Owners of tailings ponds, settling lagoons and small harbours need settled sand and silt taken out without putting a crew on the water. They need an unmanned, remotely operated dredge barge that works from the bank by radio and satellite position. It must stay safe if the link drops. The owner sets four ground anchors on the banks, and the barge hauls itself about between them. Power comes from the site by floating cable, and slurry leaves by the owner's floating hose.

We build about six a year, each to order for one customer and one pond. Depth and hose length therefore differ every time, and spares must be few. The barge travels by road and is put together at the water's edge with a hired crane. For clearing, the pump inlet must come up to deck level. Works cost should stay under US$300,000.

We are a general fabrication and machine shop. Foundries, forges, moulders, heat treaters, platers, gear cutters, rubber firms, electronics houses and hydraulics dealers are within a day's drive.

| Need | Target or limit |
|---|---|
| Dredging depth, water surface to inlet | 15 m |
| Slurry | 200 m³/h at 2.5 bar |
| Stones | none over 75 mm may enter; those that enter must pass |
| Load on the pump's lift besides the pump itself | 1.2 t |
| Each anchor line | 20 kN pull, 90 m usable |
| Site supply | 480 V, three-phase, 160 A; 35 mm cable, bend radius at least 210 mm |
| Discharge connection | 4 in class 150 flange |
| Any load on the lorry | at most 2.55 m wide |
| Barge afloat, without its lines | at most 10.5 m long, 16 t, 0.5 m draft |
| Weather and spray | IP56 |
| Stop pressed or link lost | everything stops and holds |

## Design

**Reaching 15 m from a short hull**

The depth and the length limit settle the layout between them. A dredging ladder at 45° needs 15 / sin 45° = 21 m to reach the bottom, and even at 60° it needs 17 m. The barge may be 10.5 m long. So I hang the pump on ropes from a portal over a slot in the bow, and the depth costs only rope.

The inlet must travel from deck level to 15 m under water, which is 15.83 m with 0.83 m of freeboard. The hoisted load is 1.2 t plus a pump that I estimate at 0.7 t. I design for 24 kN to leave something for breakout.

One fall would put 24 kN × 0.127 m = 3.05 kN m on its drum. Two falls set apart keep the pump from spinning and twisting its hoses, however strong the winch. They need 1.5 kN m each, and a 2.4 kN m winch covers that. The same winch drive can then serve the anchor lines, so I use six alike. The cost limit and the wish for few spares both favour this.

The sheaves hang 2,945 mm above the deck. With the inlet at deck level, the pump's lifting pins are at 2,050 mm, which leaves room for the rope sockets and the blocks. Each fall turns over its sheave and runs aft to its drum, so 12 kN in the rope loads the block with about 22 kN, down and aft.

The crossbeam is a 220 × 8 tube spanning 2,670 mm between the heads, with the falls 500 mm either side of the middle. Its bending stress is 22.3 kN × 835 mm / 272,000 mm³ = 68 MPa. With both winches stalled on a buried pump it is about twice that, which S355 carries. The aft pull goes into two 120 mm square stays as compression. Posts and stays are pinned, so the portal comes off for the road.

**A hull that goes by lorry**

A one-piece hull wide enough for the slot can't travel at 2.55 m. Two pontoons alone give 38.7 m² of waterplane. At 16 t plus payload they would draw 0.44 m, close to the limit, with no deck between them for the machinery. I use three pontoons: two of 8.8 × 2.2 m, and one of 4.4 × 2.2 m between their aft halves. That makes 48.4 m² and leaves the slot forward.

The side pontoons carry 70 mm studs that enter 76 mm sockets on the centre one. Eight 25 mm rods of C45 drop through them from the deck, and a washer on a tapped pad keeps each rod down. Studs run along both sides of each side pontoon, so one set of plates makes either hand. Over the studs a pontoon is 2.46 m wide.

The shell is 5 mm S235, cut flat by laser in pieces one bay long, with sawn flat bars behind it. At six a year I want no forming tools here. Each compartment is tested at 20 kPa. A 550 mm panel then sees 0.5 × 0.02 × 550² / 5² = 121 MPa.

**Hauling on four anchors**

A 12.7 mm rope winds on a 220 mm barrel. Motor, brake and 20:1 planetary reducer sit in line, the last two inside the barrel. The brake holds 200 N m × 20 = 4 kN m at the drum. Bearings at both ends carry the rope load, and the reducer's splined output alone locates the drum endwise, so the bearings can't fight each other.

Five layers of 25 wraps, less three dead ones, leave about 106 m of rope in use. I leave out a level-wind gear to save cost. The rope then reaches the fairlead at up to 2.3° from square, more than I would like. A plain drum wants about 1.5° at most, so the larger drums that the anchor pull calls for must also be narrower, or get that gear after all.

Each fairlead head swivels on a ductile iron base and trails with the line. Its two rollers have rims 10 mm apart, so the rope can't slip out between them.

**One power unit, and oil to the pump**

An electric motor on the pump would put 480 V under water, and the winches would still need a drive of their own. One 90 kW motor on deck turning a load-sensing oil pump drives the dredge pump and all six winches from one starter, and a jammed rotor only brings the oil to its pressure limit. The price is lost efficiency and a cooler.

The dredge pump takes 270 N m at 1,800 rpm, or 51 kW. With its jets it uses about 209 of the 245 L/min available. The other 36 L/min moves one winch at full speed, or all four anchor winches at a quarter.

Stones decide the rotor. A closed impeller would need 75 mm passages throughout. I set a 280 mm open rotor back in its casing, with 80 mm free under the vanes. It wastes power: 2.5 bar × 200 m³/h is only 14 kW of the 51.

Casing and rotor are sand cast in 42CrMo4. They are machined soft, then hardened to 54 HRC in the chamber and 50 HRC in the rotor. A 10 mm wear-steel liner behind the rotor can be renewed. Shaft seal, bearings and hydraulic motor are bought, and the turned housings between them centre on spigots.

**Lines, assembly and service**

The pump's oil hoses leave over a bow chute of 340 mm radius and are lashed to the discharge hose, so no reel is needed. The shore cable comes in over a like chute at the stern, and a mesh grip takes its pull. The discharge hose's floats are strapped on to suit each pond's depth.

The pontoons are welded, tested and painted first, then pinned together afloat. The cut edges of the large plates are broken by hand before painting, since paint draws thin over a sharp edge. The portal's feet have slotted holes and are tightened only after the posts and stays are pinned. Winches, fairleads and the power unit arrive built and bolt to tapped pads. A winch cap comes off with the hoses connected.

Stop button, radio stop and oil switch each have their own lead to a safety relay. It drops the motor's contactors and the valve supply, and the spring brakes set.

**Where it stands against the brief**

- **Depth:** met, with 15.83 m of travel from deck level. If the barge floats higher than I allow for, the drums still hold a full layer of rope.
- **Flow and pressure:** to be tested.
- **Stones:** met. The inlet bars leave 74 mm openings, and the narrowing mouth just above them stops stones over about 68 mm. The tightest place beyond is about 76 mm, between the inlet's lip and the rotor's nose cap; there is 80 mm under the vanes and 96 mm at the casing's outlet.
- **Lift load:** met with both hoists working; one alone won't raise the full 24 kN.
- **Anchor pull:** missed above the first layer of rope. The first layer gives 2,400 / 0.116 = 20.6 kN, the fifth only 15 kN. The brake holds 25 kN even there. Before release all six winches need a larger motor and reducer, for at least 20 kN × 0.160 m = 3.2 kN m, with the hoists' oil pressure held down to spare the portal. They turn slower on the same oil, and as the present 176 mm reducer already fills the barrel's 180 mm bore, the drum must grow round the new one and the torque be worked out again at its top layer. The fairleads' pins, yokes and bases must be worked out for the same winches, which pull up to 20 kN × 160 / 116 = 27.6 kN on the first layer.
- **Anchor rope:** met, 106 m.
- **Supply:** met in running, where 97 kW draws about 134 A; the starting current through the soft starter is to be tested. The cable's bend is missed: its tightest is 210 mm to the cable's middle, but only 192 mm on the inside, where it counts. The bends between gland and grip must be redrawn at 228 mm or more.
- **Discharge flange:** met, with eight M16 holes on a 190.5 mm circle.
- **Road width:** met for the hull sections at 2.46 m. The welded portal is 2.97 m across and must travel on edge, on a low trailer.
- **Length:** met, 9.47 m over both chutes.
- **Mass:** to be tested by weighing. I estimate 12 t and allow for 14 t.
- **Draft:** met. (14 + 1.2) t / 48.4 m² = 0.31 m, and trim adds a few centimetres.
- **IP56:** to be tested. The main motor and the cabinets are rated for it.
- **Stops:** to be tested on clear water.
- **Radio and satellite position:** to be tested. The radio unit and its aerial are in the model; the controller's program has still to be written.
- **Cost:** not costed, so the US$300,000 isn't shown; bought parts and shop hours must be added up before release. Six like winch drives, plain drums and flat-cut steel serve it.

Two more weak spots are my own trade-offs, and both stay open. The tank holds one minute's flow, so the cooler must carry the heat. Dredging puts 70 kW into the oil and takes 51 kW out at the rotor; most of the other 19 kW, and the oil pump's own loss, end as heat. The cooler is rated at 36 kW, but what it sheds in the site's hottest air must still be worked out. The fairlead rollers are only about nine rope diameters across at the groove's bottom, so anchor ropes are wear parts. One that parts under load can whip someone on the bank, so the manual keeps people clear of taut lines and says when a rope is due for change. Before release the rollers must also grow to about 16 × 12.7 mm = 203 mm there. At that size they cover the base's bolts, so yoke and base must be laid out anew with them. None of these winch and fairlead changes is in the model yet: it still has the present motors, reducers and drums, and the small rollers with their yokes and bases.

design.py (build123d, millimetres) builds the pieces and their assembly, and ends with product, the parts list, where each made piece names the folder of its shop programs. Its other words: bodies: what moves as one, the first standing still; joins: how the copies of a body hold; joints: a tree, each at 0 in the pose drawn; couples: gears, screws, belts and cables; cables: drawn only; order: each copy with the way it comes from, and how far; show: about six seconds of the product at work; digs: goes into the ground; yearly: how many are made in a year; spec: the ratings, loads, sizes and flows of such a product; drives: what moves each axis; tools: tool points with their payload; balances: it walks, flies, swims or balances. Part 1 of 6:

FILE: design.py
"""Remote-operated A-frame pump dredge: three pontoons, a portal, six winches, a power unit and a caged slurry pump."""
import math
from collections import defaultdict
from functools import cache
from math import acos, atan2, cos, degrees, hypot, radians, sin, tan

from build123d import *


LOW = (Align.CENTER, Align.CENTER, Align.MIN)
HIGH = (Align.CENTER, Align.CENTER, Align.MAX)
CUT = Mode.SUBTRACT

# Metric threads: pitch, clearance hole, head across, height of a hexagon head, key
PITCH = {3: 0.5, 5: 0.8, 6: 1.0, 8: 1.25, 10: 1.5, 12: 1.75, 16: 2.0, 20: 2.5}
CLEAR = {3: 3.4, 5: 5.5, 6: 6.6, 8: 9.0, 10: 11.0, 12: 13.5, 16: 17.5, 20: 22.0}
HEAD = {3: 5.5, 5: 8.5, 6: 10, 8: 13, 10: 16, 12: 18, 16: 24, 20: 30}
HEX_HEAD = {8: 5.3, 10: 6.4, 12: 7.5, 16: 10, 20: 12.5}
KEY = {3: 2.5, 5: 4, 6: 5, 8: 6, 10: 8, 12: 10, 16: 14, 20: 17}
NUT = {10: 8.4, 16: 14.8, 20: 18}
SUNK_HEAD = {8: 17.92}
FINE = 1.5  # pitch of glands and oil ports
SEAT_GRIP, JOURNAL_GRIP = 0.03, 0.02  # interference where a bearing's ring is pressed: N7 in a bore, m5 on a shaft
SLIDE_FIT = 0.03  # play where a ring slides: G7 in a bore, g6 on a shaft
CAST_R = 4  # inside corners of castings
ROPE = 12.7  # 6 x 36 galvanised, steel core

# ---- Hull. Heights are from the deck; the pump's inlet stands on z = 0.
DECK = 6740
WATER = -450  # where floats and lines lie; with its own mass and payload the hull draws only 320
FREEBOARD = 830  # at its most, while the pump stands on the bottom
DREDGE_DEPTH = 15000  # from the water to the pump's inlet
DEPTH, BEAM, BAY, STATION = 1100, 2200, 2200, 1100
PLATE = 5
SIDE_BAYS, CENTRE_BAYS = 4, 2
JOINT_GAP = 40
SIDE_Y = BEAM + JOINT_GAP
INNER_W, INNER_H = BEAM - 2 * PLATE, DEPTH - 2 * PLATE
BAR_H, BAR_T, BAR_SLOT = 65, 6, 6.6  # longitudinals and stiffeners, for 20 kPa in each compartment
GIRDER = (100, 10)  # under the winches and fairleads, from frame to frame
GIRDER_YS = {"Winch pad": 170, "Fairlead pad": 110}
BAR_YS = (-BEAM / 4, 0, BEAM / 4)
WEB = 120  # width of a web frame's ring
STUD_ZS = (-105, -1030)
STUD_D, STUD_L, STUD_NOSE, STUD_TIP = 70, 130, 40, 46
COLLAR_D, COLLAR_T, STUD_SPIGOT = 100, JOINT_GAP / 2, 40
SOCKET_D, SOCKET_BORE, SOCKET_SPIGOT, SOCKET_IN = 130, 76, 108, 10
# Studs and sockets float in the plates' holes. They are set on the finished hull from one template, a bar through each pair of cross holes, and then welded
SET_PLAY = 4
LOCK_D, LOCK_HOLE, LOCK_L, LOCK_HEAD, LOCK_TIP, LOCK_PLAY = 25, 30, 1093, (44, 12), 16, 2
LOCK_TIP_ANGLE = 60
LOCK_TIP_L = (LOCK_D - LOCK_TIP) / 2 * tan(radians(LOCK_TIP_ANGLE))
LOCK_IN = SOCKET_IN + LOCK_PLAY + LOCK_D / 2
LOCK_PAD, LOCK_PAD_IN, PULLER_TAP = (40, 15), 47, 16  # a washer on this pad keeps the rod down; an eye bolt in its head draws it
WELL_W, WELL_D = 140, 105
HATCH_D, HATCH_LID, HATCH_CLEAR, HATCH_LIP = 500, 476, 450, 2
HATCH_Y, CENTRE_HATCH_X = -BEAM / 8, -825
PAD_T = 20

# ---- Portal
POST_X, POST_Y = 2420, 1410
POST = (250, 150, 8)
POST_PIN_Z, POST_FROM, POST_TO, PORTAL_TOP = 230, 390, 3080, 3680
DIAPHRAGM_T, VENT = 20, 14
FOOT, FOOT_T, FOOT_BOLTS = (1400, 420), 12, (310, 340, 5, 2)
FOOT_TOP = PAD_T + FOOT_T
LUG_T, LUG_BASE, LUG_R = 20, 620, 90
EYE_T, EYE_R = 20, 110
RIB, RIB_X = (90, 110, 10), 155
PIN_D, PIN_HOLE, PIN_HEAD, WASHER_T = 49.8, 50.8, (70, 10), 8
SIDE_PLAY = 2
FOOT_SHIFT, FOOT_WASHER = 8, (17, 40, 6)  # the feet slide this far each way across the hull, and are bolted tight once the portal is pinned
POST_GRIP = POST[1] + 2 * (LUG_T + SIDE_PLAY)
POST_PIN_L = POST_GRIP + 0.5
HEAD_T, HEAD_KNEE, HEAD_AFT = 10, 250, -95
HEAD_FROM = POST_TO + DIAPHRAGM_T
HEAD_H = PORTAL_TOP - HEAD_FROM - HEAD_T
HEAD_INNER = POST[1] - 2 * HEAD_T
CROSSBEAM, CROSSBEAM_X, CROSSBEAM_Z = (220, 8), POST_X + 10, 3555
SPAN = 2 * POST_Y - POST[1]
BEAM_COLLAR, BEAM_COLLAR_Y = (250, 10), 1060
KEEL_T, KEEL_H, KEEL_KNEE = 20, 135, (220, 130)
KEEL_TOP = CROSSBEAM_Z - CROSSBEAM[0] / 2
STAY, STAY_ANGLE = (120, 120, 6), 52
STAY_FOOT = (130, 140)
STAY_LUG_OUT, STAY_LUG_R, STAY_T = 75, 50, 15
STAY_TOP_X = POST_X - POST[0] / 2 - STAY_LUG_OUT
STAY_L = (STAY_TOP_X - STAY_FOOT[0]) / cos(radians(STAY_ANGLE))
STAY_TOP = (STAY_TOP_X, STAY_FOOT[1] + STAY_L * sin(radians(STAY_ANGLE)))
STAY_SETBACK, STAY_EYE = 115, (260, 50)
STAY_PLATE, STAY_BOLTS = (580, 310), (490, 230, 2, 2)
STAY_GRIP = STAY[1] + 2 * STAY_T
STAY_PIN_L = STAY_GRIP + 0.7

# ---- Head blocks
FALL_Y, SHEAVE_Z, SWING_Z, TILT_Z = 500, 2945, 3140, 3345
JAW_PIN, JAW_HOLE, JAW_GAP, JAW_W, SPLIT_PIN, SPLIT_PIN_OFF = 25.4, 26, 25.4, 50.8, 5, 3.5  # 1 in pins and jaws, as on 1/2 in rope fittings
SHACKLE_BAR, SHACKLE_GAP, SHACKLE_BOW, SHACKLE_L, SHACKLE_EYE = 22, 36, 58, 84, 53  # 7/8 in anchor shackle
SWIVEL_Z = TILT_Z - SHACKLE_L  # the swivel's pin lies athwartships in the bow
JAW_PINS = {"Swivel pin": JAW_W, "Socket pin": JAW_W, "Load pin": SHACKLE_GAP + 2 * SHACKLE_BAR}
KEEL_BOSS = (56, 6)  # fills the shackle's jaw
LIMIT, LIMIT_Z, LIMIT_SCREWS = (60, 60, 60), 3350, 80  # the hoist's upper limit switch
SHEAVE_D, SHEAVE_W, SHEAVE_ROOT, SHEAVE_FLANK, GROOVE_R = 300, 40, 270, 20, 6.8
SHEAVE_BEARING, SHEAVE_RACE_W, SHEAVE_ROLLERS = (40, 68, 38), 37, (61, 24)  # NNF 5008-2LS; the width of its outer ring; diameter and width over its rollers
SHEAVE_CLIP_GROOVE, SHEAVE_CLIP = (65.8, 2.7, 32.2), (2.5, 6.5, 8, 3)  # its two grooves: root, width and length over both; DIN 471 68: thickness, back, lug and holes
SHEAVE_HUB_W, SHEAVE_RECESS = 27, 96  # the hub lies between the two circlips
SHEAVE_R = SHEAVE_ROOT / 2 + ROPE / 2
CHEEK_R, CHEEK_TOP_R, CHEEK_T = 156, 42, 10
SPACER_D, SPACER_T = 52, 4.1
CHEEK_GAP = SHEAVE_BEARING[2] + 2 * SPACER_T
AXLE_GRIP = CHEEK_GAP + 2 * CHEEK_T
AXLE_L = AXLE_GRIP - 0.5
AXLE_D, AXLE_HOLE, KEEL_HOLE = 39.97, 40.5, 26.6
SWIVEL_R, SWIVEL_JAW_R, SWIVEL_EYE_T, SWIVEL_THROAT, SWIVEL_END = 36, 27, 25, -42, -76  # from the swivel's upper pin
SWING_SPACER_T = (CHEEK_GAP - SWIVEL_EYE_T) / 2 - 0.7

# ---- Winches. Lengths run along the drum's axis from its middle, the drive toward +z
WINCH_X, WINCH_Y, WINCH_Z = 295, 3020, 240
HOIST_X, HOIST_Z = -130, 180
BARREL_D, BARREL_BORE, BARREL_END, BARREL_STEP = 220, 180, 175, 215
FLANGE_D, HOIST_FLANGE_D, FLANGE_T = 380, 310, 15
DRUM_HALF = BARREL_END - FLANGE_T
LAYER = 11
COIL_R = BARREL_D / 2 + ROPE / 2 + LAYER
ANCHOR_Z, ANCHOR_TAP, ANCHOR_LUG = -140, 10, 4  # the rope's end lug is screwed to the barrel
PEDESTAL_W, PEDESTAL_T, PEDESTAL_IN, PEDESTAL_BORE = 230, 20, 185, 160
PEDESTAL_OUT = PEDESTAL_IN + PEDESTAL_T
SHOE, SHOE_Z, SHOE_BOLT_X = (340, 66), 210, 138
WINCH_PAD = (360, 500)
WARP_TURNS = (-87, 35)  # from five full layers to three dead wraps
COVER_D, COVER_T, COVER_PCD = 212, 15, 180
COVER_OUT = PEDESTAL_OUT + COVER_T
CAP_D, CAP_WALL, CAP_RIM, CAP_H = 160, 6, 10, 98
PORT_ZS, PORT_HOLE, PORT_SLOT, HEAD_WAY = (260, 288), 36, 30, 19
FERRULE = (25, 105)  # a hose's crimped end: diameter, and how far from the axis it reaches
WINCH_HOSE, WINCH_HOSE_BEND = 19, 100  # EN 857 1SC, 1/2 in, 160 bar, least inner bend radius 90
HOIST_CLOCK = 30  # the low hoists' drives are turned aft in their pedestals, so that their hoses meet the deck at a slant
DRUM_BEARING, DRUM_SEAL = (150, 190, 20), (160, 190, 15)  # 61830-2RS
DRUM_BEARING_Z, CIRCLIP = 125, (196, 4, 4.15)  # DIN 472: groove, ring, width of the groove
CIRCLIP_Z = DRUM_BEARING_Z + DRUM_BEARING[2] + 0.05
RING_FLOAT, HUB_FLOAT = 2, 0.5  # the reducer's output alone locates the drum; each bearing slides on its fixed seat
WELD_STOCK = 0.4  # a side, on the drum's seats
CARRIER_END, CARRIER_FLOOR, CARRIER_BORE = 123, 145, 134
SAE_PILOT, SAE_PCD = 82.55, 106.4  # SAE A two-bolt flange
PILOT_LINE_R, PILOT_WAY, PILOT_TOP = 56, 20, 175  # the brake's release port, 7/16-20 UNF, and its adapter
TORQUE_PIN, TORQUE_PIN_R = (12, 100), 58
MOTOR_D, MOTOR_END, MOTOR_FLANGE = 86, 308, 20
SPLINE = (21.5, 25.4, 6.2, 6)  # SAE 6B: root, tips, width and number of teeth
BRAKE_D, BRAKE_L = 176, 60
REDUCER_D, REDUCER_L, RATIO = 176, 150, 20
REDUCER_Z, BRAKE_SPIGOT = CARRIER_END - BRAKE_L, (SAE_PILOT, 6)
OUTPUT_SPLINE = (46, 54, 9, 8)  # ISO 14, 8 x 46 x 54
HUB_D, HUB_T, HUB_BOSS, HUB_NECK, HUB_TOP = 186, 25, 90, 85, -95
IDLE_BEARING, IDLE_SEAL, IDLE_Z = (75, 115, 20), (120, 140, 13), -210  # 6015-2RS; it passes through the seal
OUTPUT_SHOULDER, OUTPUT_END = HUB_TOP + HUB_FLOAT, IDLE_Z - HUB_FLOAT
IDLE_MOUTH, IDLE_FLOOR, IDLE_END, IDLE_BOSS = 177, 238, 248, 130
ENCODER_D, ENCODER_L, ENCODER_PILOT, ENCODER_SCREWS = 58, 52, 30, 76

# ---- Fairleads. Heights are from the deck.
FAIRLEAD_X, FAIRLEAD_Y = 4130, 3005  # under load the head trails, and the rope passes it on the drum's middle plane
HEAD_TURNS = (20, 90)  # how the aft and the forward heads stand
BASE_D, BASE_T, BASE_PCD, BASE_H = 340, 18, 308, 150
BASE_CONE, BASE_WALL, BASE_BOSS = (256, 140), 16, 90
SWIVEL_BUSH = (80, 90, 40, 105, 5)  # bore, outside, length, flange, flange thickness
YOKE_Z, YOKE_R, YOKE_T = PAD_T + BASE_H + SWIVEL_BUSH[4], 55, 50
# Spindle and pins are pressed into the yoke's bores, H7/s6, and welded only at their far ends, in a bevel that the bead fills flush: no weld lies on a thrust face
YOKE_GRIP, WELD_BEVEL, WELD_SINK, YOKE_LEAD = 0.06, 8, 1, 0.5
SPINDLE_L, SPINDLE_SPIGOT = BASE_BOSS + 2 * SWIVEL_BUSH[4] + 0.5, 70
ROLLER_X, ROLLER_D, ROLLER_L, ROLLER_ROOT, ROPE_Z = 80, 100, 184, 110, 352
ROLLER_RIM, ROLLER_RIM_W, ROLLER_FLANK = 150, 52, 40  # the rims stand closer than the rope is thick, and their flanks carry it where it dips to the water
ROLLER_BUSH = (60, 68, 40, 80, 4)
ROLLER_Z = YOKE_Z + YOKE_T + ROLLER_BUSH[4]
ROLLER_PIN_L, ROLLER_SPIGOT = ROLLER_L + 2 * ROLLER_BUSH[4] + 1, 56
KEEPER_T, KEEPER_R = 12, 42

# ---- Pump. Heights are from its inlet
PUMP_X = CROSSBEAM_X + SHEAVE_R
CAGE_W, CAGE_T = 580, 10
CAGE_LOW, CAGE_SHOULDER, CAGE_PEAK = (170, 150, 90), (285, 1690, 50), (0, 1950, 62)
CAGE_HOLES = ((440, 220), (850, 250), (1340, 300))
CAGE_LEAN = degrees(atan2(CAGE_SHOULDER[0] + CAGE_SHOULDER[2] - CAGE_LOW[0] - CAGE_LOW[2], CAGE_SHOULDER[1] - CAGE_LOW[1]))
GUARD_L, GUARD_T, GUARD_LIP, GUARD_Z, GUARD_HOLE, GUARD_PITCH = 1040, 8, 64, 1170, 200, 350
GUARD_SCREWS, GUARD_SCREW_IN = (-450, 0, 450), 42
FLOOR_Z, FLOOR_T, FLOOR_L = 150, 15, 510
CROWN, LIFT_Y, LIFT_Z, LIFT_T, LIFT_R, LIFT_BASE = (80, 80, 6), 130, 2050, 20, 34, 160
SOCKET_L, SOCKET_SEAT = 170, 65  # from its pin: the socket's mouth, and the rope's end in it
INLET_BORE, INLET_D, INLET_FLANGE, INLET_PCD = 124, 150, 240, 206
MOUTH_D, MOUTH_BORE, MOUTH_L, GRID_BAR = 184, 174, 70, (12, 15)  # three bars leave openings of 75, less than the pump passes
CASING_Z, CHAMBER, CASING_TOP = FLOOR_Z + FLOOR_T, (200, 345), 380
CASING_R, CHAMBER_R, CASING_MOUTH, CASING_DRAFT = 187, 165, 286, 1.5
MOUTH_PLAY = 0.6  # for what the mouth moves in hardening
CASING_MID, CHAMBER_FILLET = (CASING_Z + CASING_TOP) / 2, 15
EAR_PCD, EAR_ANGLES, EAR_R, EAR_T, EAR_HOLE = 424, (100, 180, 300), 20, 24, 9  # for slinging and for clamping on the mill
OUTLET, OUTLET_BORE, OUTLET_BOSS, OUTLET_PCD = (215, 170), 102, 85, 144
ROTOR_D, ROTOR_BACK, ROTOR_T, ROTOR_HUB, ROTOR_NOSE = 280, 342, 16, 90, 290
VANES, VANE_H, VANE_T = 6, 46, 18
NOSE_CAP, NOSE_SPIGOT, NOSE_WELL, NOSE_PLUG_T = (42, 27), 5, (26, 24), 8  # the hard cap over the rotor's screw: its tip and height; the well that the head is sunk in
NOSE_TIP, NOSE_RIM = ROTOR_NOSE - NOSE_CAP[1], 78
NOSE_RELIEF = (42.4, 2)  # round, at the root of its spigot, against cracks in the quench
HARD_STOCK = 0.2  # a side, in the rotor's bore
JOURNAL_STOCK = 0.2  # a side, on the pump shaft's bearing seats
PLATE_D, PLATE_T, PLATE_PCD, PLATE_BOSS, PLATE_TOP = 340, 20, 314, 240, 490
SEAL_D, SEAL_Z, SEAL_TOP, SEAL_SHAFT = 130, 370, 480, 55
LINER_T, LINER_PCD = 10, 200  # takes the wear behind the rotor, and is renewed with it
LINER_TOP = CHAMBER[1] + LINER_T
O_RING_Z, O_RING, PROBE_Z = 366, 5, 440
PROBE_LEAD, BAND_Z = 6, 595
SMALL_RING, RING_SQUEEZE, RING_GROOVE = 3, 0.2, 4.2  # cord, the share by which it is squeezed, width of its groove
CORNER_RING, CORNER_SEAT = 2.5, 3.4  # a cord that is squeezed 20% in the chamfer of a bore
SLEEVE_OD, GLAND_RING_ZS = SEAL_SHAFT + 12, (385, 465)
KEY_W, KEY_H, KEY_SEAT, KEY_OVER = 14, 9, 5.5, 3.8  # DIN 6885
HOUSING_D, HOUSING_PCD = 180, 212
RADIAL_BEARING, RADIAL_Z, RADIAL_STOP = (60, 110, 22), 500, (100, 565)  # NU212: it lets the shaft grow; bore and top of its outer ring's shoulder
THRUST_BEARING, THRUST_Z = (55, 120, 29), 620  # 7311 BECB, a pair; the pump's bearings are packed with grease
THRUST_TOP, END_FLOAT = THRUST_Z + 2 * THRUST_BEARING[2], 0.2
HOUSING_TOP = THRUST_TOP + END_FLOAT
HOUSING_RING_Z = HOUSING_TOP - 10
SHAFT_END_D, SHAFT_BODY, SLEEVE_Z, SHAFT_TOP = 45, 70, 700, 760
ISO_PILOT, ISO_PCD, ISO_RELIEF, ISO_SHAFT, ISO_COLLAR = 160, 200, 32, 82, 10  # ISO 3019-2, 160 four-bolt flange; its 45 shaft end is 82 long, and begins 10 from the face
SHAFT_GAP = 3
BELL_TOP = SHAFT_TOP + SHAFT_GAP + ISO_SHAFT + ISO_COLLAR
PUMP_MOTOR_TOP = BELL_TOP + 430
MOTOR_PORTS = ((45, -35), (45, 35), (-10, 50), (-50, 50))  # pressure, return, drain and sensor lead
SLEEVE_D, SLEEVE_L, SLEEVE_MOUTH = 75, BELL_TOP - ISO_COLLAR - SLEEVE_Z - 0.7, (47, 20)
PUMP_KEY_L, PUMP_KEY_ZS = 40, (319, 730)
MOTOR_KEY_L, MOTOR_KEY_Z = 70, BELL_TOP - ISO_COLLAR - ISO_SHAFT / 2
BELL_D, BELL_FLOOR, BELL_PCD, BELL_SKIRT = 240, HOUSING_TOP + 55, 140, (200, 22)
RISER, RISER_TOP, RISER_FOOT_T = (114.3, 6), 1880, 15
GASKET_SHEET, GASKET_T = 2.5, 2  # as cut, and as the screws squeeze it
NIP = (GASKET_SHEET - GASKET_T) / 2
ANSI = (229, 190.5, 19, 25)  # ASME B16.5 4 in class 150: outside, bolt circle, holes, thickness
CLIP_Z, CLIP_T, CLIP_W = 1600, 25, 80
GAUGE_Z, GAUGE_BOSS, GAUGE_L = 1450, (30, 18, 22), 70  # the discharge pressure sensor; its boss: diameter, height and spigot
JET_R, JET_PIPE, JETS, JET_D, JET_SPLAY, JET_FEED = 230, (26.9, 3), 6, 4, 12, 135
JET_PUMP, JET_PUMP_SCREWS = (-163, 1440), 280
JET_HOSE, JET_HOSE_BEND = 14, 60  # its oil hoses: 1/4 in compact two-wire, 400 bar, least inner bend radius 50
HOSE_D, HOSE_TAIL = 160, 190

# ---- Floating lines. A float: diameter, length, wall, and the width and depth of the two grooves for their straps
HOSE_Y, HOSE_FLOAT, HOSE_FLOAT_XS = 1020, (490, 840, 6, 60, 20), (6860, 8630)
SHORE_D, SHORE_Y, CABLE_FLOAT = 35, 3610, (200, 560, 4, 35, 12)
CABLE_FLOAT_XS, STERN_FLOAT_Y = (-2320, 930, 4180, 6345, 8510), 2750
FLOAT_GAP, STRAP_T = 3, 2  # the shells stand apart, so that the straps squeeze the line
LINES_END = 9300
HULL_END = SIDE_BAYS * BAY / 2
OIL_HOSE, OIL_FERRULE = 35, (46, 100)  # 1 in compact spiral hose, 350 bar, least bend radius 150
PUMP_LINES = ((OIL_HOSE, 55), (OIL_HOSE, 10), (19, -28), (8, -52))  # pressure, return, drain and sensor lead: diameter and place across their bundle
LINE_Z = 45  # in their clamps, clear of the winches' hoses
BUNDLE_Y, BUNDLE_X, BOW_Y = 640, -420, 2400  # the bundle runs forward, across to the port pontoon, and on to its bow
BUNDLE_CLAMPS = ((-1800, BUNDLE_Y), (BUNDLE_X, 1520, 90), *[(x, BOW_Y) for x in (900, 2400, 3600, 4000)])
BIGHT_Z = -815  # from there it trails under water to the hose's second float
SHORE_DECK_Y, SHORE_CLAMP_X, SHORE_BEND = 950, -4200, 6 * SHORE_D
GRIP_AT, GRIP_EYE, GRIP_L = (-3620, SHORE_DECK_Y + 65), 130, 400  # the mesh grip that takes the shore cable's pull
# One chute leads the pump's lines over the bow, another the shore cable over the stern
CHUTE_R, CHUTE_WRAP, CHUTE_W, CHUTE_LAP, CHUTE_BACK = 340, 105, 220, 80, 40
CHUTE_Z, LINE_BEND = LINE_Z - OIL_HOSE / 2 - PLATE, CHUTE_R + OIL_HOSE / 2
OVERBOARD = HULL_END - CHUTE_BACK + LINE_BEND  # where a line hangs from its chute
CHUTE_RAIL, CHUTE_RAIL_Y, CHUTE_WEB_Y, CHUTE_WINDOW = (33.7, 2.6), 95, 60, (140, -240, 200)
CHUTE_RAIL_R, CHUTE_RAIL_Z = CHUTE_R + CHUTE_RAIL[0] / 2, CHUTE_Z + PLATE + CHUTE_RAIL[0] / 2
LANE_Y, CROSSING_X, CROSSING_Y, BRIDGE_XS, BRIDGE = 858, -785, 2450, (-2450, -1300), (204, 30, 40, 4)  # straps over the winches' hoses: span, height, width and thickness
BRIDGE_FOOT = 12

# ---- Power unit. Lengths are from the middle of its skid, heights from the deck
UNIT_X = -3610
SKID, SKID_T, SKID_TOP, SKIRT = (1040, 1740), 6, 140, 70
SKID_BEAM, SKID_BEAM_YS = (80, 80, 5), (-520, -150, 450)
MOUNT_X, MOUNT_YS, MOUNT_H = 455, (-680, 790), SKID_TOP - SKID_T - PAD_T  # the port pair stands clear of the tank
# A captive mount: its core stands on rubber in a steel cup, on a foot that is wider than the cup's mouth
MOUNT_BASE, MOUNT_BOLTS, MOUNT_CUP, MOUNT_MOUTH, MOUNT_STEM, MOUNT_FOOT = (130, 6), (100, 100, 2, 2), (108, 86, 4), 70, 46, (84, 44, 52)
HOSE_WINDOW = (-95, 122, 510, 156)
UPRIGHT, MULLION, UPRIGHT_XY, UPRIGHT_TOP = (80, 80, 4), (80, 80, 6), (390, 790), 1130
RAIL, RAIL_Z = (60, 60, 6), 1090
ROOF_T, ROOF_SCREWS = 3, (2 * UPRIGHT_XY[0], UPRIGHT_XY[1], 2, 2)
MAIN_R, MAIN_FACE, MAIN_L = 270, 30, 820
MAIN_FEET, MAIN_HEIGHT = (457, 419), 280  # IEC 280 M
MAIN_FEET_Y = MAIN_FACE - 190 - MAIN_FEET[1] / 2
BED = (120, 120, 10)
SHIM = (100, 3)  # under each foot, chosen from 1 to 5 thick to level the motor on its welded beds
MAIN_Z = SKID_TOP + BED[1] + SHIM[1] + MAIN_HEIGHT
MAIN_FLANGE, MAIN_PCD, MAIN_SPIGOT, MAIN_HOLE, MAIN_FLANGE_T = 550, 500, (450, 5), 18.5, 26  # IEC 60072 FF500
MAIN_END, JAW_HUB, SPIDER = (75, 140), (115, 75), (135, 35)  # IEC 60072 shaft end; a size 65 coupling's hubs, and its jaws between them
LANTERN_L, LANTERN_T, LANTERN_TAP = MAIN_END[1] + SPIDER[1] + ISO_SHAFT + ISO_COLLAR, 18, 24
# The feet alone fix the motor. Its lantern passes freely through a collar in the tank's wall, and a rubber sleeve on both seals the gap
TANK_COLLAR, LANTERN_SEAT, TANK_SLEEVE, SLEEVE_BAND = (270, 6), (50, 110), (6, 110), (20, 62)  # diameter and wall; from and to; wall and length; width and distance
COLLAR_GAP, COLLAR_BORE = 15, TANK_COLLAR[0] - 2 * TANK_COLLAR[1]
COLLAR_FROM = MAIN_FACE + LANTERN_SEAT[1] + COLLAR_GAP
TANK_X, TANK_W, TANK_H, TANK_T, TANK_WALL = -170, 660, 840, 4, 10  # 245 L stand 785 deep, 260 over the pump
TANK_FROM, TANK_TO, TANK_RIM = 210, 740, 35
TANK_L = TANK_TO - TANK_FROM
LID_SCREWS = [(x * (TANK_W - TANK_RIM) / 2, y * (TANK_L - TANK_RIM) / 2) for x in (-1, 0, 1) for y in (-1, 0, 1) if x or y]
FILTER_AT, BREATHER_AT, LEVEL_AT = (-110, 140), (130, 90), (40, -60)
BAFFLE_X, BAFFLE_H = -165, 520  # the returning oil must rise over it to reach the pump
SUCTION, SUCTION_THREAD, SUCTION_BOSS, SUCTION_CLEAR = (76.1, 3.6), (75.2, 2.309, 25), (95, 120), 80  # G 2 1/2: diameter, pitch and depth; the mouth stands this far off the floor
PUMP_PORT_YS = (510, 430)  # suction and pressure; load sensing
CASE_DRAIN_AT, TANK_DRAIN_AT = (135, 390), (-450, 165)  # in the tank's wall: x and height
UNION_L = 45
SIPHON_BREAK = (3, 25)  # in the return filter's bowl, above the oil: diameter, and depth under its flange
VALVE_Z, VALVE, VALVE_PITCH = 270, (470, 150, 110), 56
VALVE_PORTS, VALVE_THREAD, ELBOW_NUT, ELBOW_R = (40, 110), (42, 2, 18), (50, 45), 60  # the dredge pump's two ports, ISO 6149, from the bank's back; their hoses' swept ends
COUPLING_X, COUPLING_D, COUPLING_WAYS = -370, 80, ((36, -12), (10, 24))  # through the tank's wall: diameter and place of the pressure and load-sensing lines
COOLER, COOLER_X, COOLER_Y, COOLER_FAN = (560, 96, 920), -60, 910, ((500, 40), (160, 200))  # its shroud and its motor: diameter, and how far they stand out
COOLER_FOOT_Y, COOLER_TAB = 835, 4
SWITCH_BOX, SWITCH_AT = (500, 760, 230), (190, 360, 620)
CONTROL_BOX, CONTROL_AT = (480, 500, 140), (285, -280, 810)
BOX_WALL, DOOR_T, BOSS_H, PANEL_T = 2, 20, 14, 5
SEAL_WASHER = (6.6, 12, 1.5)
PANEL_TOP = BOSS_H + PANEL_T
PANEL_HOLE = 7  # ISO 273 coarse, for the cabinets' bosses
SWITCH_PANEL, CONTROL_PANEL = (440, 720), (420, 440)
PLINTH = (100, 60, 6)
STOP_AT = (160, -125)
DOOR_GEAR, LAMP_ATS = {"Status display": (90, 125), "Door keypad": (90, 10)}, [(x, STOP_AT[1]) for x in (90, 30, -30)]
DOOR_HOLES = [*DOOR_GEAR.values(), *LAMP_ATS]
DISPLAY, KEYPAD, DOOR_NECK = (220, 60), (200, 60), (22, 25)
# Air is blown in low through the switch cabinet's port wall, past the battery, and leaves at the top: cut-out, hood, and the hood's flange and screws
AIR_VS, AIR_WAY, HOOD, HOOD_FLANGE, HOOD_SCREWS, HOOD_NUT = (-235, 235), 177, (240, 210, 55), (280, 3), (260, 140, 2, 2), 8
BOARD, BOARD_HOLES, STANDOFF = (160, 100, 1.6), (150, 90, 2, 2), 10
BOARD_ATS = ((-100, -40), (100, -40))
# Switchgear: width, height, depth, place on its panel
SWITCHGEAR = {"Main breaker": (105, 160, 90, 125, 200), "Contactor": (110, 160, 130, -5, 200), "Soft starter": (130, 240, 170, -135, 30),
              "Control supply": (100, 140, 125, -120, -260), "Buffer battery": (90, 150, 100, 20, -260), "Earth bar": (20, 50, 40, 120, -125), "Fan starter": (45, 70, 90, 197, 45)}
SECOND_CONTACTOR = (*SWITCHGEAR["Contactor"][:4], -10)
CORE_D, CORE_BEND, POLE_PITCH = 12, 65, 35  # the cores that carry the motor's current
CONTROL_GEAR = {"Controller": (150, 110, 70, -30, 125), "Safety relay": (45, 110, 95, 140, 125), "Radio unit": (80, 110, 50, -160, 125), "Hoist limit relay": (22.5, 110, 95, 82, 125)}
# Glands: cable, wall, and place along it
SWITCH_GLANDS = {"shore": (35, (1, 0, 0), (-45, 110)), "motor": (30, (-1, 0, 0), (270, 55)), "control": (12, (-1, 0, 0), (330, 130)),
                 "fan": (12, (1, 0, 0), (45, 80))}
CONTROL_GLANDS = {"control": (12, (1, 0, 0), (140, 35)), "aerial": (6, (0, 1, 0), (-160, 35)), "valves": (12, (0, -1, 0), (190, 50)), "sensors": (12, (0, -1, 0), (140, 50)),
                  "limit": (6, (0, -1, 0), (88, 90)), "level": (6, (1, 0, 0), (210, 35))}
GLAND_THREAD, GLAND_L, GLAND_NUT = {6: 12, 12: 20, 30: 40, 35: 50}, 10, 5
HANDLE, HANDLE_SHAFT, HANDLE_SCREWS = (66, 12), 10, 48  # the breaker's handle on the door: its bezel, square shaft and screws
HINGE_D, HINGE_L, HINGE_PIN, HINGE_YS = 14, 20, 6, (-250, 250)
AERIAL_AT = (-150, 560)
DISTRIBUTOR = (40, 250, 40, 400, -330)  # on the skid, like the switchgear on its panel
SKID_EARTH, HULL_EARTH = (238, 700), (238, 900)
CASE_EARTH, DOOR_EARTH, STUD_H = (-15, 48), (120, -125), 22


# ---------------------------------------------------------------- sketches and cutters

def grid(dx, dy, nx, ny):
    return [((i - (nx - 1) / 2) * dx, (j - (ny - 1) / 2) * dy) for i in range(nx) for j in range(ny)]


def polar(r, angle, centre=(0, 0)):
    return centre[0] + r * cos(radians(angle)), centre[1] + r * sin(radians(angle))


def circle_of(pcd, count, start=0, centre=(0, 0)):
    return [polar(pcd / 2, start + 360 * k / count, centre) for k in range(count)]


def level(points, z):
    return [(x, y, z) for x, y in points]


def tangent(a, b):
    """Where a line leaves the circle a = (x, y, r) and meets the circle b, with both on its left."""
    normal = degrees(atan2(b[1] - a[1], b[0] - a[0]) - acos((a[2] - b[2]) / hypot(b[0] - a[0], b[1] - a[1])))
    return polar(a[2], normal, a), polar(b[2], normal, b)


def outline(*corners):
    """A sketch drawn counter-clockwise round points (x, y) and circles (x, y, r)."""
    corners = [(*c, 0)[:3] for c in corners]
    sides = [tangent(a, b) for a, b in zip(corners, corners[1:] + corners[:1])]
    with BuildSketch(mode=Mode.PRIVATE) as sketch:
        with BuildLine():
            for corner, before, after in zip(corners, sides[-1:] + sides, sides):
                if corner[2]:
                    TangentArc(before[1], after[0], tangent=Vector(before[1]) - Vector(before[0]))
                Line(*after)
        make_face()
    return sketch.sketch


def section(*points):
    """The half section of a round piece, from (diameter, z) points."""
    with BuildSketch(Plane.XZ, mode=Mode.PRIVATE) as sketch:
        Polygon(*[(d / 2, z) for d, z in points], align=None)
    return sketch.sketch


def rims(part, *places):
    """The circular edges about the axis at these (diameter, z)."""
    return [e for e in part.edges().filter_by(GeomType.CIRCLE) for d, z in places if abs(2 * e.radius - d) < 0.01 and (e.arc_center - Vector(0, 0, z)).length < 0.01]


def tap_drill(d):
    return round(d - PITCH[d] - 0.04, 1) if d != 8 else 6.8


def drill_depth(d, depth):
    return depth + 3 * PITCH[d]


@cache
def tapped(d, depth):
    """A blind tapped hole, from z = 0 downward."""
    core, deep = tap_drill(d), drill_depth(d, depth)
    with BuildPart(mode=Mode.PRIVATE) as hole:
        revolve(section((0, 0), (d, 0), (d, -depth), (core, -depth), (core, -deep), (0, -deep - core / 2 / tan(radians(59)))), Axis.Z)
    return hole.part


def at(origin, z=(0, 0, 1), x=None):
    """A place whose z and x axes point these ways."""
    return Location(Plane(origin, x or ((0, 1, 0) if abs(z[0]) > 0.9 else (1, 0, 0)), z))


UP, DOWN, FORE, AFT, PORT, STARBOARD = (0, 0, 1), (0, 0, -1), (1, 0, 0), (-1, 0, 0), (0, 1, 0), (0, -1, 0)


def flat(face, t, *holes):
    """A plate from its outline; holes are (diameter, places)."""
    with BuildPart() as plate:
        extrude(face, t, dir=UP)
        for d, places in holes:
            with Locations(*places):
                Hole(d / 2)
    return plate.part


def rectangle(w, h, r=0):
    with BuildSketch(mode=Mode.PRIVATE) as sketch:
        RectangleRounded(w, h, r) if r else Rectangle(w, h)
    return sketch.sketch


def disc(d):
    with BuildSketch(mode=Mode.PRIVATE) as sketch:
        Circle(d / 2)
    return sketch.sketch


def hollow_section(size, length, *holes):
    """Cold-formed hollow section along z; holes are (diameter, point on a wall, outward way)."""
    w, h, wall = size
    with BuildPart() as tube:
        with BuildSketch():
            RectangleRounded(w, h, 2 * wall)
            RectangleRounded(w - 2 * wall, h - 2 * wall, wall, mode=CUT)
        extrude(amount=length)
        for d, point, way in holes:
            with Locations(at(point, way)):
                Cylinder(d / 2, wall + 1, align=HIGH, mode=CUT)
    return tube.part


def ring(bore, d, length, start=0):
    with BuildPart() as part:
        revolve(section((bore, start), (d, start), (d, start + length), (bore, start + length)), Axis.Z)
    return part.part


def channel_section(width, leg, t):
    """A folded channel, across y, with its back on z = 0 and an inner radius of 1.5 t."""
    with BuildSketch(Plane.YZ, mode=Mode.PRIVATE) as sketch:
        with Locations((0, leg)):
            RectangleRounded(width, 2 * leg, 2.5 * t)
            RectangleRounded(width - 2 * t, 2 * leg - 2 * t, 1.5 * t, mode=CUT)
        Rectangle(width, leg, align=(Align.CENTER, Align.MIN), mode=Mode.INTERSECT)
    return sketch.sketch


def hub_keyway(bore):
    with BuildSketch(mode=Mode.PRIVATE) as sketch:
        Rectangle(bore / 2 + KEY_OVER, KEY_W, align=(Align.MIN, Align.CENTER))
    return sketch.sketch


def key_seat(shaft, z, length):
    with BuildSketch(Plane((shaft / 2 - KEY_SEAT, 0, z), UP, FORE), mode=Mode.PRIVATE) as sketch:
        SlotOverall(length, KEY_W)
    return sketch.sketch


def spline(play=0.0, size=SPLINE, core=True):
    root, tips, width, teeth = size
    with BuildSketch(mode=Mode.PRIVATE) as sketch:
        for k in range(teeth // 2):
            Rectangle(tips + play, width + play, rotation=360 * k / teeth)
        if core:
            Circle((root + play) / 2)
    return sketch.sketch


def ring_root(bore, cord):
    """The root of the groove that squeezes an O-ring against this bore."""
    return bore - 2 * cord * (1 - RING_SQUEEZE)


def rope_groove(root, top, z, flank):
    """A round-bottomed groove with flanks at this angle, out past the diameter top."""
    centre, reach = root / 2 + GROOVE_R, top / 2 + 2
    half = (GROOVE_R + (reach - centre) * sin(radians(flank))) / cos(radians(flank))
    return Plane.XZ * outline((centre, z, GROOVE_R), (reach, z - half), (reach, z + half))


# ---------------------------------------------------------------- hull

STUD_HOLES = [(x, z + DEPTH / 2) for x in (-STATION / 2, STATION / 2) for z in STUD_ZS]
LOCK_HOLES = [(x, BEAM / 4 - LOCK_IN) for x in (-STATION / 2, STATION / 2)]


def make_shell_plate():  # one bay long and half a beam wide, to suit the laser's table
    return flat(rectangle(BAY, BEAM / 2), PLATE)


def make_hatch_plate():
    return flat(rectangle(BAY, BEAM / 2), PLATE, (HATCH_D + 0.6, [(0, HATCH_Y)]))


def make_centre_deck_plate():
    return flat(rectangle(BAY, BEAM / 2), PLATE, (LOCK_HOLE + 2, LOCK_HOLES))


def make_centre_hatch_plate():
    return flat(rectangle(BAY, BEAM / 2), PLATE, (LOCK_HOLE + 2, LOCK_HOLES), (HATCH_D + 0.6, [(CENTRE_HATCH_X, HATCH_Y)]))


def make_side_plate():
    return flat(rectangle(BAY, INNER_H), PLATE, (STUD_SPIGOT + 2 * SET_PLAY, STUD_HOLES))


def make_socket_plate():
    return flat(rectangle(BAY, INNER_H), PLATE, (SOCKET_SPIGOT + 2 * SET_PLAY, STUD_HOLES))


def make_end_plate():
    return flat(rectangle(INNER_W, INNER_H), PLATE, (STUD_SPIGOT + 2 * SET_PLAY, STUD_HOLES))


def frame_plate(width, stringers):
    """A ring frame; each bar lies against one flank of its slot, and is welded there."""
    shift = (BAR_SLOT - BAR_T) / 2
    with BuildPart() as frame:
        with BuildSketch():
            Rectangle(width, INNER_H)
            with Locations(*[(y + shift, way * INNER_H / 2) for y in BAR_YS for way in (-1, 1)]):
                Rectangle(BAR_SLOT, 2 * BAR_H, mode=CUT)
            if stringers:
                with Locations(*[(way * width / 2, shift) for way in (-1, 1)]):
                    Rectangle(2 * BAR_H, BAR_SLOT, mode=CUT)
            with GridLocations((width - WEB) / 2, 0, 2, 1):
                RectangleRounded((width - 3 * WEB) / 2, INNER_H - 2 * WEB, WEB, mode=CUT)
        extrude(amount=PLATE)
    return frame.part


def make_bulkhead():  # welded all round, with nothing passing through it
    return flat(rectangle(INNER_W, INNER_H), PLATE)


def make_web_frame():
    return frame_plate(INNER_W, True)


def make_well_frame():
    return frame_plate(INNER_W - 2 * WELL_D, False)


BAR_L = BAY - PLATE  # from bulkhead to bulkhead
END_BAR_L = BAR_L - PLATE / 2


def make_longitudinal():
    return flat(rectangle(BAR_H, BAR_T), BAR_L)


def make_end_longitudinal():
    return flat(rectangle(BAR_H, BAR_T), END_BAR_L)


STIFFENER_L = INNER_H - 2 * BAR_H
GIRDER_L = STATION / 2 - PLATE
END_GIRDER_L = GIRDER_L - PLATE / 2


def make_plate_stiffener():
    return flat(rectangle(BAR_H, BAR_T), STIFFENER_L)


def make_deck_girder():
    return flat(rectangle(*GIRDER), GIRDER_L)


def make_end_girder():
    return flat(rectangle(*GIRDER), END_GIRDER_L)


def make_lock_well():
    with BuildPart() as well:
        extrude(channel_section(WELL_W, WELL_D, PLATE), INNER_H / 2, both=True)
    return well.part


def make_coupling_stud():
    with BuildPart() as stud:
        revolve(section((0, -PLATE), (STUD_SPIGOT, -PLATE), (STUD_SPIGOT, 0), (COLLAR_D, 0), (COLLAR_D, COLLAR_T), (STUD_D, COLLAR_T),
                        (STUD_D, STUD_L - STUD_NOSE), (STUD_TIP, STUD_L), (0, STUD_L)), Axis.Z)
        chamfer(rims(stud, (STUD_SPIGOT, -PLATE), (COLLAR_D, COLLAR_T)), 1)
        with Locations(at((0, 0, JOINT_GAP + LOCK_IN), FORE)):
            Hole(LOCK_HOLE / 2)
    return stud.part


def make_coupling_socket():
    with BuildPart() as socket:
        revolve(section((SOCKET_BORE, -SOCKET_IN), (SOCKET_SPIGOT, -SOCKET_IN), (SOCKET_SPIGOT, 0), (SOCKET_D, 0), (SOCKET_D, COLLAR_T), (SOCKET_BORE, COLLAR_T)), Axis.Z)
        chamfer(rims(socket, (SOCKET_BORE, COLLAR_T)), 3)
        chamfer(rims(socket, (SOCKET_SPIGOT, -SOCKET_IN), (SOCKET_D, COLLAR_T)), 1)
    return socket.part


def make_lock_rod():
    with BuildPart() as rod:
        revolve(section((0, -LOCK_L), (LOCK_TIP, -LOCK_L), (LOCK_D, LOCK_TIP_L - LOCK_L), (LOCK_D, 0), (0, 0)), Axis.Z)
        Cylinder(LOCK_HEAD[0] / 2, LOCK_HEAD[1], align=LOW)
        with Locations((0, 0, LOCK_HEAD[1])):
            add(tapped(10, PULLER_TAP), mode=CUT)
    return rod.part


def make_lock_pad():
    return flat(disc(LOCK_PAD[0]), LOCK_PAD[1], (16, [(0, 0)]))


def chute_flank(r):
    """What lies under the lap and the arc of this radius, about the arc's centre."""
    end = polar(r, 90 - CHUTE_WRAP)
    with BuildSketch(mode=Mode.PRIVATE) as sketch:
        with BuildLine():
            RadiusArc((0, r), end, r)
            Polyline(end, (0, 0), (-CHUTE_LAP, 0), (-CHUTE_LAP, r), (0, r))
        make_face()
    return sketch.sketch


def make_hose_chute():
    with BuildPart() as chute:
        with BuildSketch(Plane.XZ):
            with Locations((0, PLATE - CHUTE_R)):
                add(chute_flank(CHUTE_R))
                add(chute_flank(CHUTE_R - PLATE), mode=CUT)
        extrude(amount=CHUTE_W / 2, both=True)
    return chute.part


def make_chute_web():  # its origin is the deck's edge
    r = CHUTE_R - PLATE
    end, heel = polar(r, 90 - CHUTE_WRAP, (-CHUTE_BACK, CHUTE_Z - r)), -CHUTE_BACK - CHUTE_LAP
    with BuildPart() as web:
        with BuildSketch():
            with BuildLine():
                RadiusArc((-CHUTE_BACK, CHUTE_Z), end, r)
                Polyline(end, (0, end[1]), (0, 0), (heel, 0), (heel, CHUTE_Z), (-CHUTE_BACK, CHUTE_Z))
            make_face()
            with Locations(CHUTE_WINDOW[:2]):
                Circle(CHUTE_WINDOW[2] / 2, mode=CUT)
        extrude(amount=PLATE, dir=UP)
    return web.part


def make_chute_rail():
    with BuildPart() as rail:
        with BuildLine(Plane.XZ) as path:
            lap = Line((-CHUTE_LAP, 0), (0, 0))
            RadiusArc((0, 0), polar(CHUTE_RAIL_R, 90 - CHUTE_WRAP, (0, -CHUTE_RAIL_R)), CHUTE_RAIL_R)
        with BuildSketch(Plane.YZ.offset(-lap.length)):
            Circle(CHUTE_RAIL[0] / 2)
            Circle(CHUTE_RAIL[0] / 2 - CHUTE_RAIL[1], mode=CUT)
        sweep(path=path.wire())
    return rail.part


SHOE_BOLTS = grid(2 * SHOE_BOLT_X, 2 * SHOE_Z, 2, 2)
BASE_BOLTS = circle_of(BASE_PCD, 4, 45)
MOUNT_HOLES = [(way * MOUNT_X + x, y) for way in (-1, 1) for x, y in grid(*MOUNT_BOLTS)]


def make_post_pad():
    return flat(rectangle(FOOT[0] + 30, FOOT[1] + 30, 20), PAD_T, (16, grid(*FOOT_BOLTS)))


def make_stay_pad():
    return flat(rectangle(STAY_PLATE[0] + 30, STAY_PLATE[1] + 30, 20), PAD_T, (16, grid(*STAY_BOLTS)))


def make_winch_pad():
    return flat(rectangle(*WINCH_PAD, 20), PAD_T, (16, SHOE_BOLTS))


def make_fairlead_pad():
    return flat(disc(BASE_D + 20), PAD_T, (16, BASE_BOLTS))


def make_skid_pad():
    return flat(rectangle(2 * MOUNT_X + 140, 140, 20), PAD_T, (12, MOUNT_HOLES))


# ---------------------------------------------------------------- portal

def slotted_foot(size, bolts):
    with BuildPart() as foot:
        with BuildSketch():
            RectangleRounded(*size, 15)
            with GridLocations(*bolts):
                SlotCenterToCenter(2 * FOOT_SHIFT, CLEAR[16], rotation=90, mode=CUT)
        extrude(amount=FOOT_T)
    return foot.part


def make_post_foot():
    return slotted_foot(FOOT, FOOT_BOLTS)


def make_post_lug():
    base = FOOT_TOP - POST_PIN_Z
    return flat(outline((-LUG_BASE / 2, base), (LUG_BASE / 2, base), (LUG_BASE / 2, base + 20), (0, 0, LUG_R), (-LUG_BASE / 2, base + 20)), LUG_T, (PIN_HOLE, [(0, 0)]))


def make_lug_rib():
    return flat(outline((0, 0), (RIB[0], 0), (RIB[0], 15), (15, RIB[1]), (0, RIB[1])), RIB[2])


def make_post():
    return hollow_section(POST, POST_TO - POST_FROM)

def make_post_diaphragm():
    return flat(rectangle(*POST[:2], 4), DIAPHRAGM_T, (2 * VENT, [(0, 0)]))


def make_post_eye():
    top = POST_FROM - DIAPHRAGM_T - POST_PIN_Z
    return flat(outline((0, 0, EYE_R), (POST[0] / 2, top), (-POST[0] / 2, top)), EYE_T, (PIN_HOLE, [(0, 0)]))


def make_head_side():
    half = POST[0] / 2
    return flat(outline((-half, 0), (half, 0), (half, HEAD_H), (HEAD_AFT, HEAD_H), (-half, HEAD_KNEE)), HEAD_T)


def make_head_front():
    return flat(rectangle(HEAD_H, HEAD_INNER), HEAD_T)


HEAD_LEAN = degrees(atan2(POST[0] / 2 + HEAD_AFT, HEAD_H - HEAD_KNEE))
HEAD_BEND_R, HEAD_BACK_L = 15, HEAD_H - HEAD_KNEE - 2


def make_head_back():
    with BuildPart() as back:
        with BuildSketch(Plane.XZ):
            with BuildLine():
                foot = Line((0, 0), (HEAD_KNEE - 1, 0))
                knee = JernArc(foot @ 1, foot % 1, HEAD_BEND_R + HEAD_T, HEAD_LEAN)
                slope = PolarLine(knee @ 1, HEAD_BACK_L, HEAD_LEAN)
                tip = PolarLine(slope @ 1, HEAD_T, HEAD_LEAN + 90)
                inner = PolarLine(tip @ 1, HEAD_BACK_L, HEAD_LEAN + 180)
                crook = JernArc(inner @ 1, inner % 1, HEAD_BEND_R, -HEAD_LEAN)
                Polyline(crook @ 1, (0, HEAD_T), (0, 0))
            make_face()
        extrude(amount=HEAD_INNER / 2, both=True)
    return back.part


def make_head_top():
    return flat(rectangle(POST[0] / 2 - HEAD_AFT, POST[1], 4), HEAD_T)


def make_crossbeam():
    with BuildPart() as beam:
        revolve(section((CROSSBEAM[0] - 2 * CROSSBEAM[1], 0), (CROSSBEAM[0], 0), (CROSSBEAM[0], SPAN), (CROSSBEAM[0] - 2 * CROSSBEAM[1], SPAN)), Axis.Z)
        with Locations(at((CROSSBEAM[0] / 2, 0, SPAN / 2), FORE)):
            Cylinder(VENT / 4, 2 * CROSSBEAM[1], align=HIGH, mode=CUT)  # drain
    return beam.part


def make_beam_collar():  # open underneath, for the keel plate
    with BuildPart() as collar:
        with BuildSketch():
            Circle(BEAM_COLLAR[0] / 2)
            Circle(CROSSBEAM[0] / 2 + 0.1, mode=CUT)
            Rectangle(2 * KEEL_T, BEAM_COLLAR[0], align=(Align.CENTER, Align.MAX), mode=CUT)
        extrude(amount=BEAM_COLLAR[1])
    return collar.part


LIMIT_TAPS = [(y, LIMIT_Z - KEEL_TOP) for y, _ in grid(LIMIT_SCREWS, 0, 2, 1)]


def make_keel_plate():
    end, knee, low = SPAN / 2, SPAN / 2 - KEEL_KNEE[0], -KEEL_H - KEEL_KNEE[1]
    return flat(outline((-end, 0), (-end, low), (-end + 20, low), (-knee, -KEEL_H), (knee, -KEEL_H), (end - 20, low), (end, low), (end, 0)), KEEL_T,
                (KEEL_HOLE, [(way * FALL_Y, TILT_Z - KEEL_TOP) for way in (-1, 1)]), (6, LIMIT_TAPS))


def make_keel_boss():
    return flat(disc(KEEL_BOSS[0]), KEEL_BOSS[1], (KEEL_HOLE, [(0, 0)]))


def make_stay_foot():
    return slotted_foot(STAY_PLATE, STAY_BOLTS)


def stay_lug(height, half):
    return flat(outline((-half, -height), (half, -height), (half, 12 - height), (0, 0, STAY_LUG_R), (-half, 12 - height)), STAY_T, (PIN_HOLE, [(0, 0)]))


def make_stay_foot_lug():
    return stay_lug(STAY_FOOT[1] - FOOT_TOP, 130)


def make_stay_top_lug():
    return stay_lug(STAY_LUG_OUT, 95)


STAY_TUBE_L = STAY_L - 2 * STAY_SETBACK


def make_backstay():
    return hollow_section(STAY, STAY_TUBE_L)


def make_stay_cap():
    return flat(rectangle(*STAY[:2], 2 * STAY[2]), STAY[2], (VENT / 2, [(0, 0)]))


def make_stay_eye():
    return flat(outline((0, 0, STAY_EYE[1] + 6), (STAY_EYE[0], -STAY_EYE[1] + 10), (STAY_EYE[0], STAY_EYE[1] - 10)), STAY_T, (PIN_HOLE, [(0, 0)]))


PIN_TAP = 26


def headed_pin(d, length):
    with BuildPart() as pin:
        revolve(section((0, -PIN_HEAD[1]), (PIN_HEAD[0], -PIN_HEAD[1]), (PIN_HEAD[0], 0), (d, 0), (d, length), (0, length)), Axis.Z)
        chamfer(rims(pin, (d, length), (PIN_HEAD[0], -PIN_HEAD[1])), 1.5)
        with Locations((0, 0, length)):
            add(tapped(16, PIN_TAP), mode=CUT)
    return pin.part


def make_post_pin():
    return headed_pin(PIN_D, POST_PIN_L)


def make_stay_pin():
    return headed_pin(PIN_D, STAY_PIN_L)


def make_block_axle():
    return headed_pin(AXLE_D, AXLE_L)


def make_end_washer():
    return flat(disc(PIN_HEAD[0]), WASHER_T, (CLEAR[16], [(0, 0)]))


def make_block_cheek():
    rise = SWING_Z - SHEAVE_Z
    return flat(outline((0, 0, CHEEK_R), (0, rise, CHEEK_TOP_R)), CHEEK_T, (AXLE_HOLE, [(0, 0), (0, rise)]))


def make_block_spacer():
    return ring(AXLE_HOLE, SPACER_D, SPACER_T)


def make_swing_spacer():
    return ring(AXLE_HOLE, SPACER_D, SWING_SPACER_T)


def make_sheave():
    half, hub, seat = SHEAVE_W / 2, SHEAVE_HUB_W / 2, SHEAVE_BEARING[1] - SEAT_GRIP
    side = [(SHEAVE_D, half), (SHEAVE_RECESS, half), (SHEAVE_RECESS, hub), (seat, hub)]
    with BuildPart() as sheave:
        revolve(section(*side, *[(d, -z) for d, z in reversed(side)]), Axis.Z)
        chamfer(rims(sheave, (seat, hub), (seat, -hub), (SHEAVE_D, half), (SHEAVE_D, -half)), 1)
        revolve(rope_groove(SHEAVE_ROOT, SHEAVE_D, 0, SHEAVE_FLANK), Axis.Z, mode=CUT)
    return sheave.part


# ---------------------------------------------------------------- winches

COVER_SCREWS = circle_of(COVER_PCD, 6)
HOIST_SCREWS = circle_of(COVER_PCD, 6, HOIST_CLOCK)
CAP_SCREWS = circle_of(COVER_PCD, 3, 90)
DRIVE_SCREWS = circle_of(SAE_PCD, 6)
TORQUE_PINS = [polar(TORQUE_PIN_R, angle) for angle in (30, 150, 210, 330)]
ENCODER_HOLES = grid(ENCODER_SCREWS, 0, 2, 1)


def make_winch_shoe():
    return flat(rectangle(*SHOE, 10), FOOT_T, (CLEAR[16], grid(2 * SHOE_BOLT_X, 0, 2, 1)))


def pedestal(axis_z, screws):
    half = PEDESTAL_W / 2
    with BuildPart() as plate:
        extrude(outline((-half, FOOT_TOP - axis_z), (half, FOOT_TOP - axis_z), (0, 0, half)), PEDESTAL_T)
        Hole(PEDESTAL_BORE / 2)
        chamfer(rims(plate, (PEDESTAL_BORE, PEDESTAL_T)), 1)
        with Locations(*screws):
            Hole(12 / 2)
    return plate.part


def make_winch_pedestal():
    return pedestal(WINCH_Z, COVER_SCREWS)


def make_hoist_pedestal():
    return pedestal(HOIST_Z, HOIST_SCREWS)


def make_drum_flange():
    return flat(disc(FLANGE_D), FLANGE_T, (BARREL_STEP + 0.5, [(0, 0)]))


def make_hoist_flange():
    return flat(disc(HOIST_FLANGE_D), FLANGE_T, (BARREL_STEP + 0.5, [(0, 0)]))


def make_drum_barrel(stock=0.0):
    """The welded drum is set on an arbor in its spline, and its seats are finished in one holding; by grinding, as the lathe can't swing the flanges"""
    end, seat = BARREL_END, DRUM_BEARING[1] - SEAT_GRIP - 2 * stock
    groove = [(seat, CIRCLIP_Z + CIRCLIP[2]), (CIRCLIP[0], CIRCLIP_Z + CIRCLIP[2]), (CIRCLIP[0], CIRCLIP_Z), (seat, CIRCLIP_Z)]
    with BuildPart() as barrel:
        revolve(section((HUB_D + 0.2, -end), (BARREL_STEP, -end), (BARREL_STEP, -DRUM_HALF), (BARREL_D, -DRUM_HALF), (BARREL_D, DRUM_HALF), (BARREL_STEP, DRUM_HALF),
                        (BARREL_STEP, end), (seat, end), *groove, (seat, DRUM_BEARING_Z), (BARREL_BORE, DRUM_BEARING_Z), (BARREL_BORE, HUB_T - end), (HUB_D + 0.2, HUB_T - end)), Axis.Z)
        chamfer(rims(barrel, (BARREL_STEP, end), (BARREL_STEP, -end), (HUB_D + 0.2, -end)), 1)
        chamfer(rims(barrel, (seat, end)), 1 + stock)
        with Locations(at((BARREL_D / 2, 0, ANCHOR_Z), FORE)):
            add(tapped(8, ANCHOR_TAP), mode=CUT)  # blind, so that the barrel stays dry inside
    return barrel.part


SPLINE_PLAY = 0.1
HUB_SHOULDER = IDLE_Z + IDLE_BEARING[2]
HUB_LAND = HUB_SHOULDER + RING_FLOAT  # where the seal's land begins


def make_drum_hub(stock=0.0):
    end, journal, land = -BARREL_END, IDLE_BEARING[0] + JOURNAL_GRIP + 2 * stock, IDLE_SEAL[0] + 2 * stock
    bore = OUTPUT_SPLINE[0] + SPLINE_PLAY
    with BuildPart() as hub:
        revolve(section((bore, IDLE_Z), (journal, IDLE_Z), (journal, HUB_SHOULDER), (HUB_NECK, HUB_SHOULDER), (HUB_NECK, HUB_LAND), (land, HUB_LAND), (land, end), (HUB_D, end),
                        (HUB_D, end + HUB_T), (HUB_BOSS, end + HUB_T), (HUB_BOSS, HUB_TOP), (bore, HUB_TOP)), Axis.Z)
        chamfer(rims(hub, (bore, HUB_TOP), (HUB_D, end + HUB_T), (HUB_BOSS, HUB_TOP)), 1)
        chamfer(rims(hub, (journal, IDLE_Z), (land, HUB_LAND)), 1 + stock)
        extrude(spline(SPLINE_PLAY, OUTPUT_SPLINE, core=False), -IDLE_Z, dir=DOWN, mode=CUT)
    return hub.part


def make_hub_washer():
    return flat(disc(HUB_NECK), WASHER_T, (CLEAR[16], [(0, 0)]))


def make_drive_carrier():
    journal, shoulder, pilot = DRUM_BEARING[0] - SLIDE_FIT, DRUM_BEARING_Z + DRUM_BEARING[2] + RING_FLOAT, PEDESTAL_BORE - 0.06
    with BuildPart() as carrier:
        revolve(section((SAE_PILOT + 0.05, CARRIER_END), (journal, CARRIER_END), (journal, shoulder), (pilot, shoulder), (pilot, PEDESTAL_OUT), (COVER_D, PEDESTAL_OUT),
                        (COVER_D, COVER_OUT), (CARRIER_BORE, COVER_OUT), (CARRIER_BORE, CARRIER_FLOOR), (SAE_PILOT + 0.05, CARRIER_FLOOR)), Axis.Z)
        chamfer(rims(carrier, (journal, CARRIER_END), (pilot, shoulder), (CARRIER_BORE, COVER_OUT), (SAE_PILOT + 0.05, CARRIER_FLOOR), (SAE_PILOT + 0.05, CARRIER_END)), 1)
        with Locations(*COVER_SCREWS, *DRIVE_SCREWS):
            Hole(CLEAR[12] / 2)
        with Locations(*CAP_SCREWS):
            Hole(6 / 2)
        with Locations(*TORQUE_PINS):
            Hole(TORQUE_PIN[0] / 2)
        with Locations((0, -PILOT_LINE_R)):
            Hole(PILOT_WAY / 2)
    return carrier.part


def make_idle_housing():
    seat, shoulder, pilot, mouth = IDLE_BEARING[1] + SLIDE_FIT, IDLE_BEARING[1] - 10, PEDESTAL_BORE - 0.06, IDLE_SEAL[1] - SEAT_GRIP
    step, stop = IDLE_MOUTH + IDLE_SEAL[2], RING_FLOAT - IDLE_Z
    with BuildPart() as housing:
        revolve(section((mouth, IDLE_MOUTH), (pilot, IDLE_MOUTH), (pilot, PEDESTAL_OUT), (COVER_D, PEDESTAL_OUT), (COVER_D, COVER_OUT), (IDLE_BOSS, COVER_OUT), (IDLE_BOSS, IDLE_END),
                        (ENCODER_PILOT + 0.1, IDLE_END), (ENCODER_PILOT + 0.1, IDLE_FLOOR), (shoulder, IDLE_FLOOR), (shoulder, stop), (seat, stop), (seat, step), (mouth, step)), Axis.Z)
        chamfer(rims(housing, (mouth, IDLE_MOUTH), (seat, step), (pilot, IDLE_MOUTH), (IDLE_BOSS, IDLE_END), (ENCODER_PILOT + 0.1, IDLE_END)), 1)
        with Locations(*COVER_SCREWS):
            Hole(CLEAR[12] / 2)
        with Locations(*ENCODER_HOLES, *CAP_SCREWS):
            Hole(6 / 2)
    return housing.part
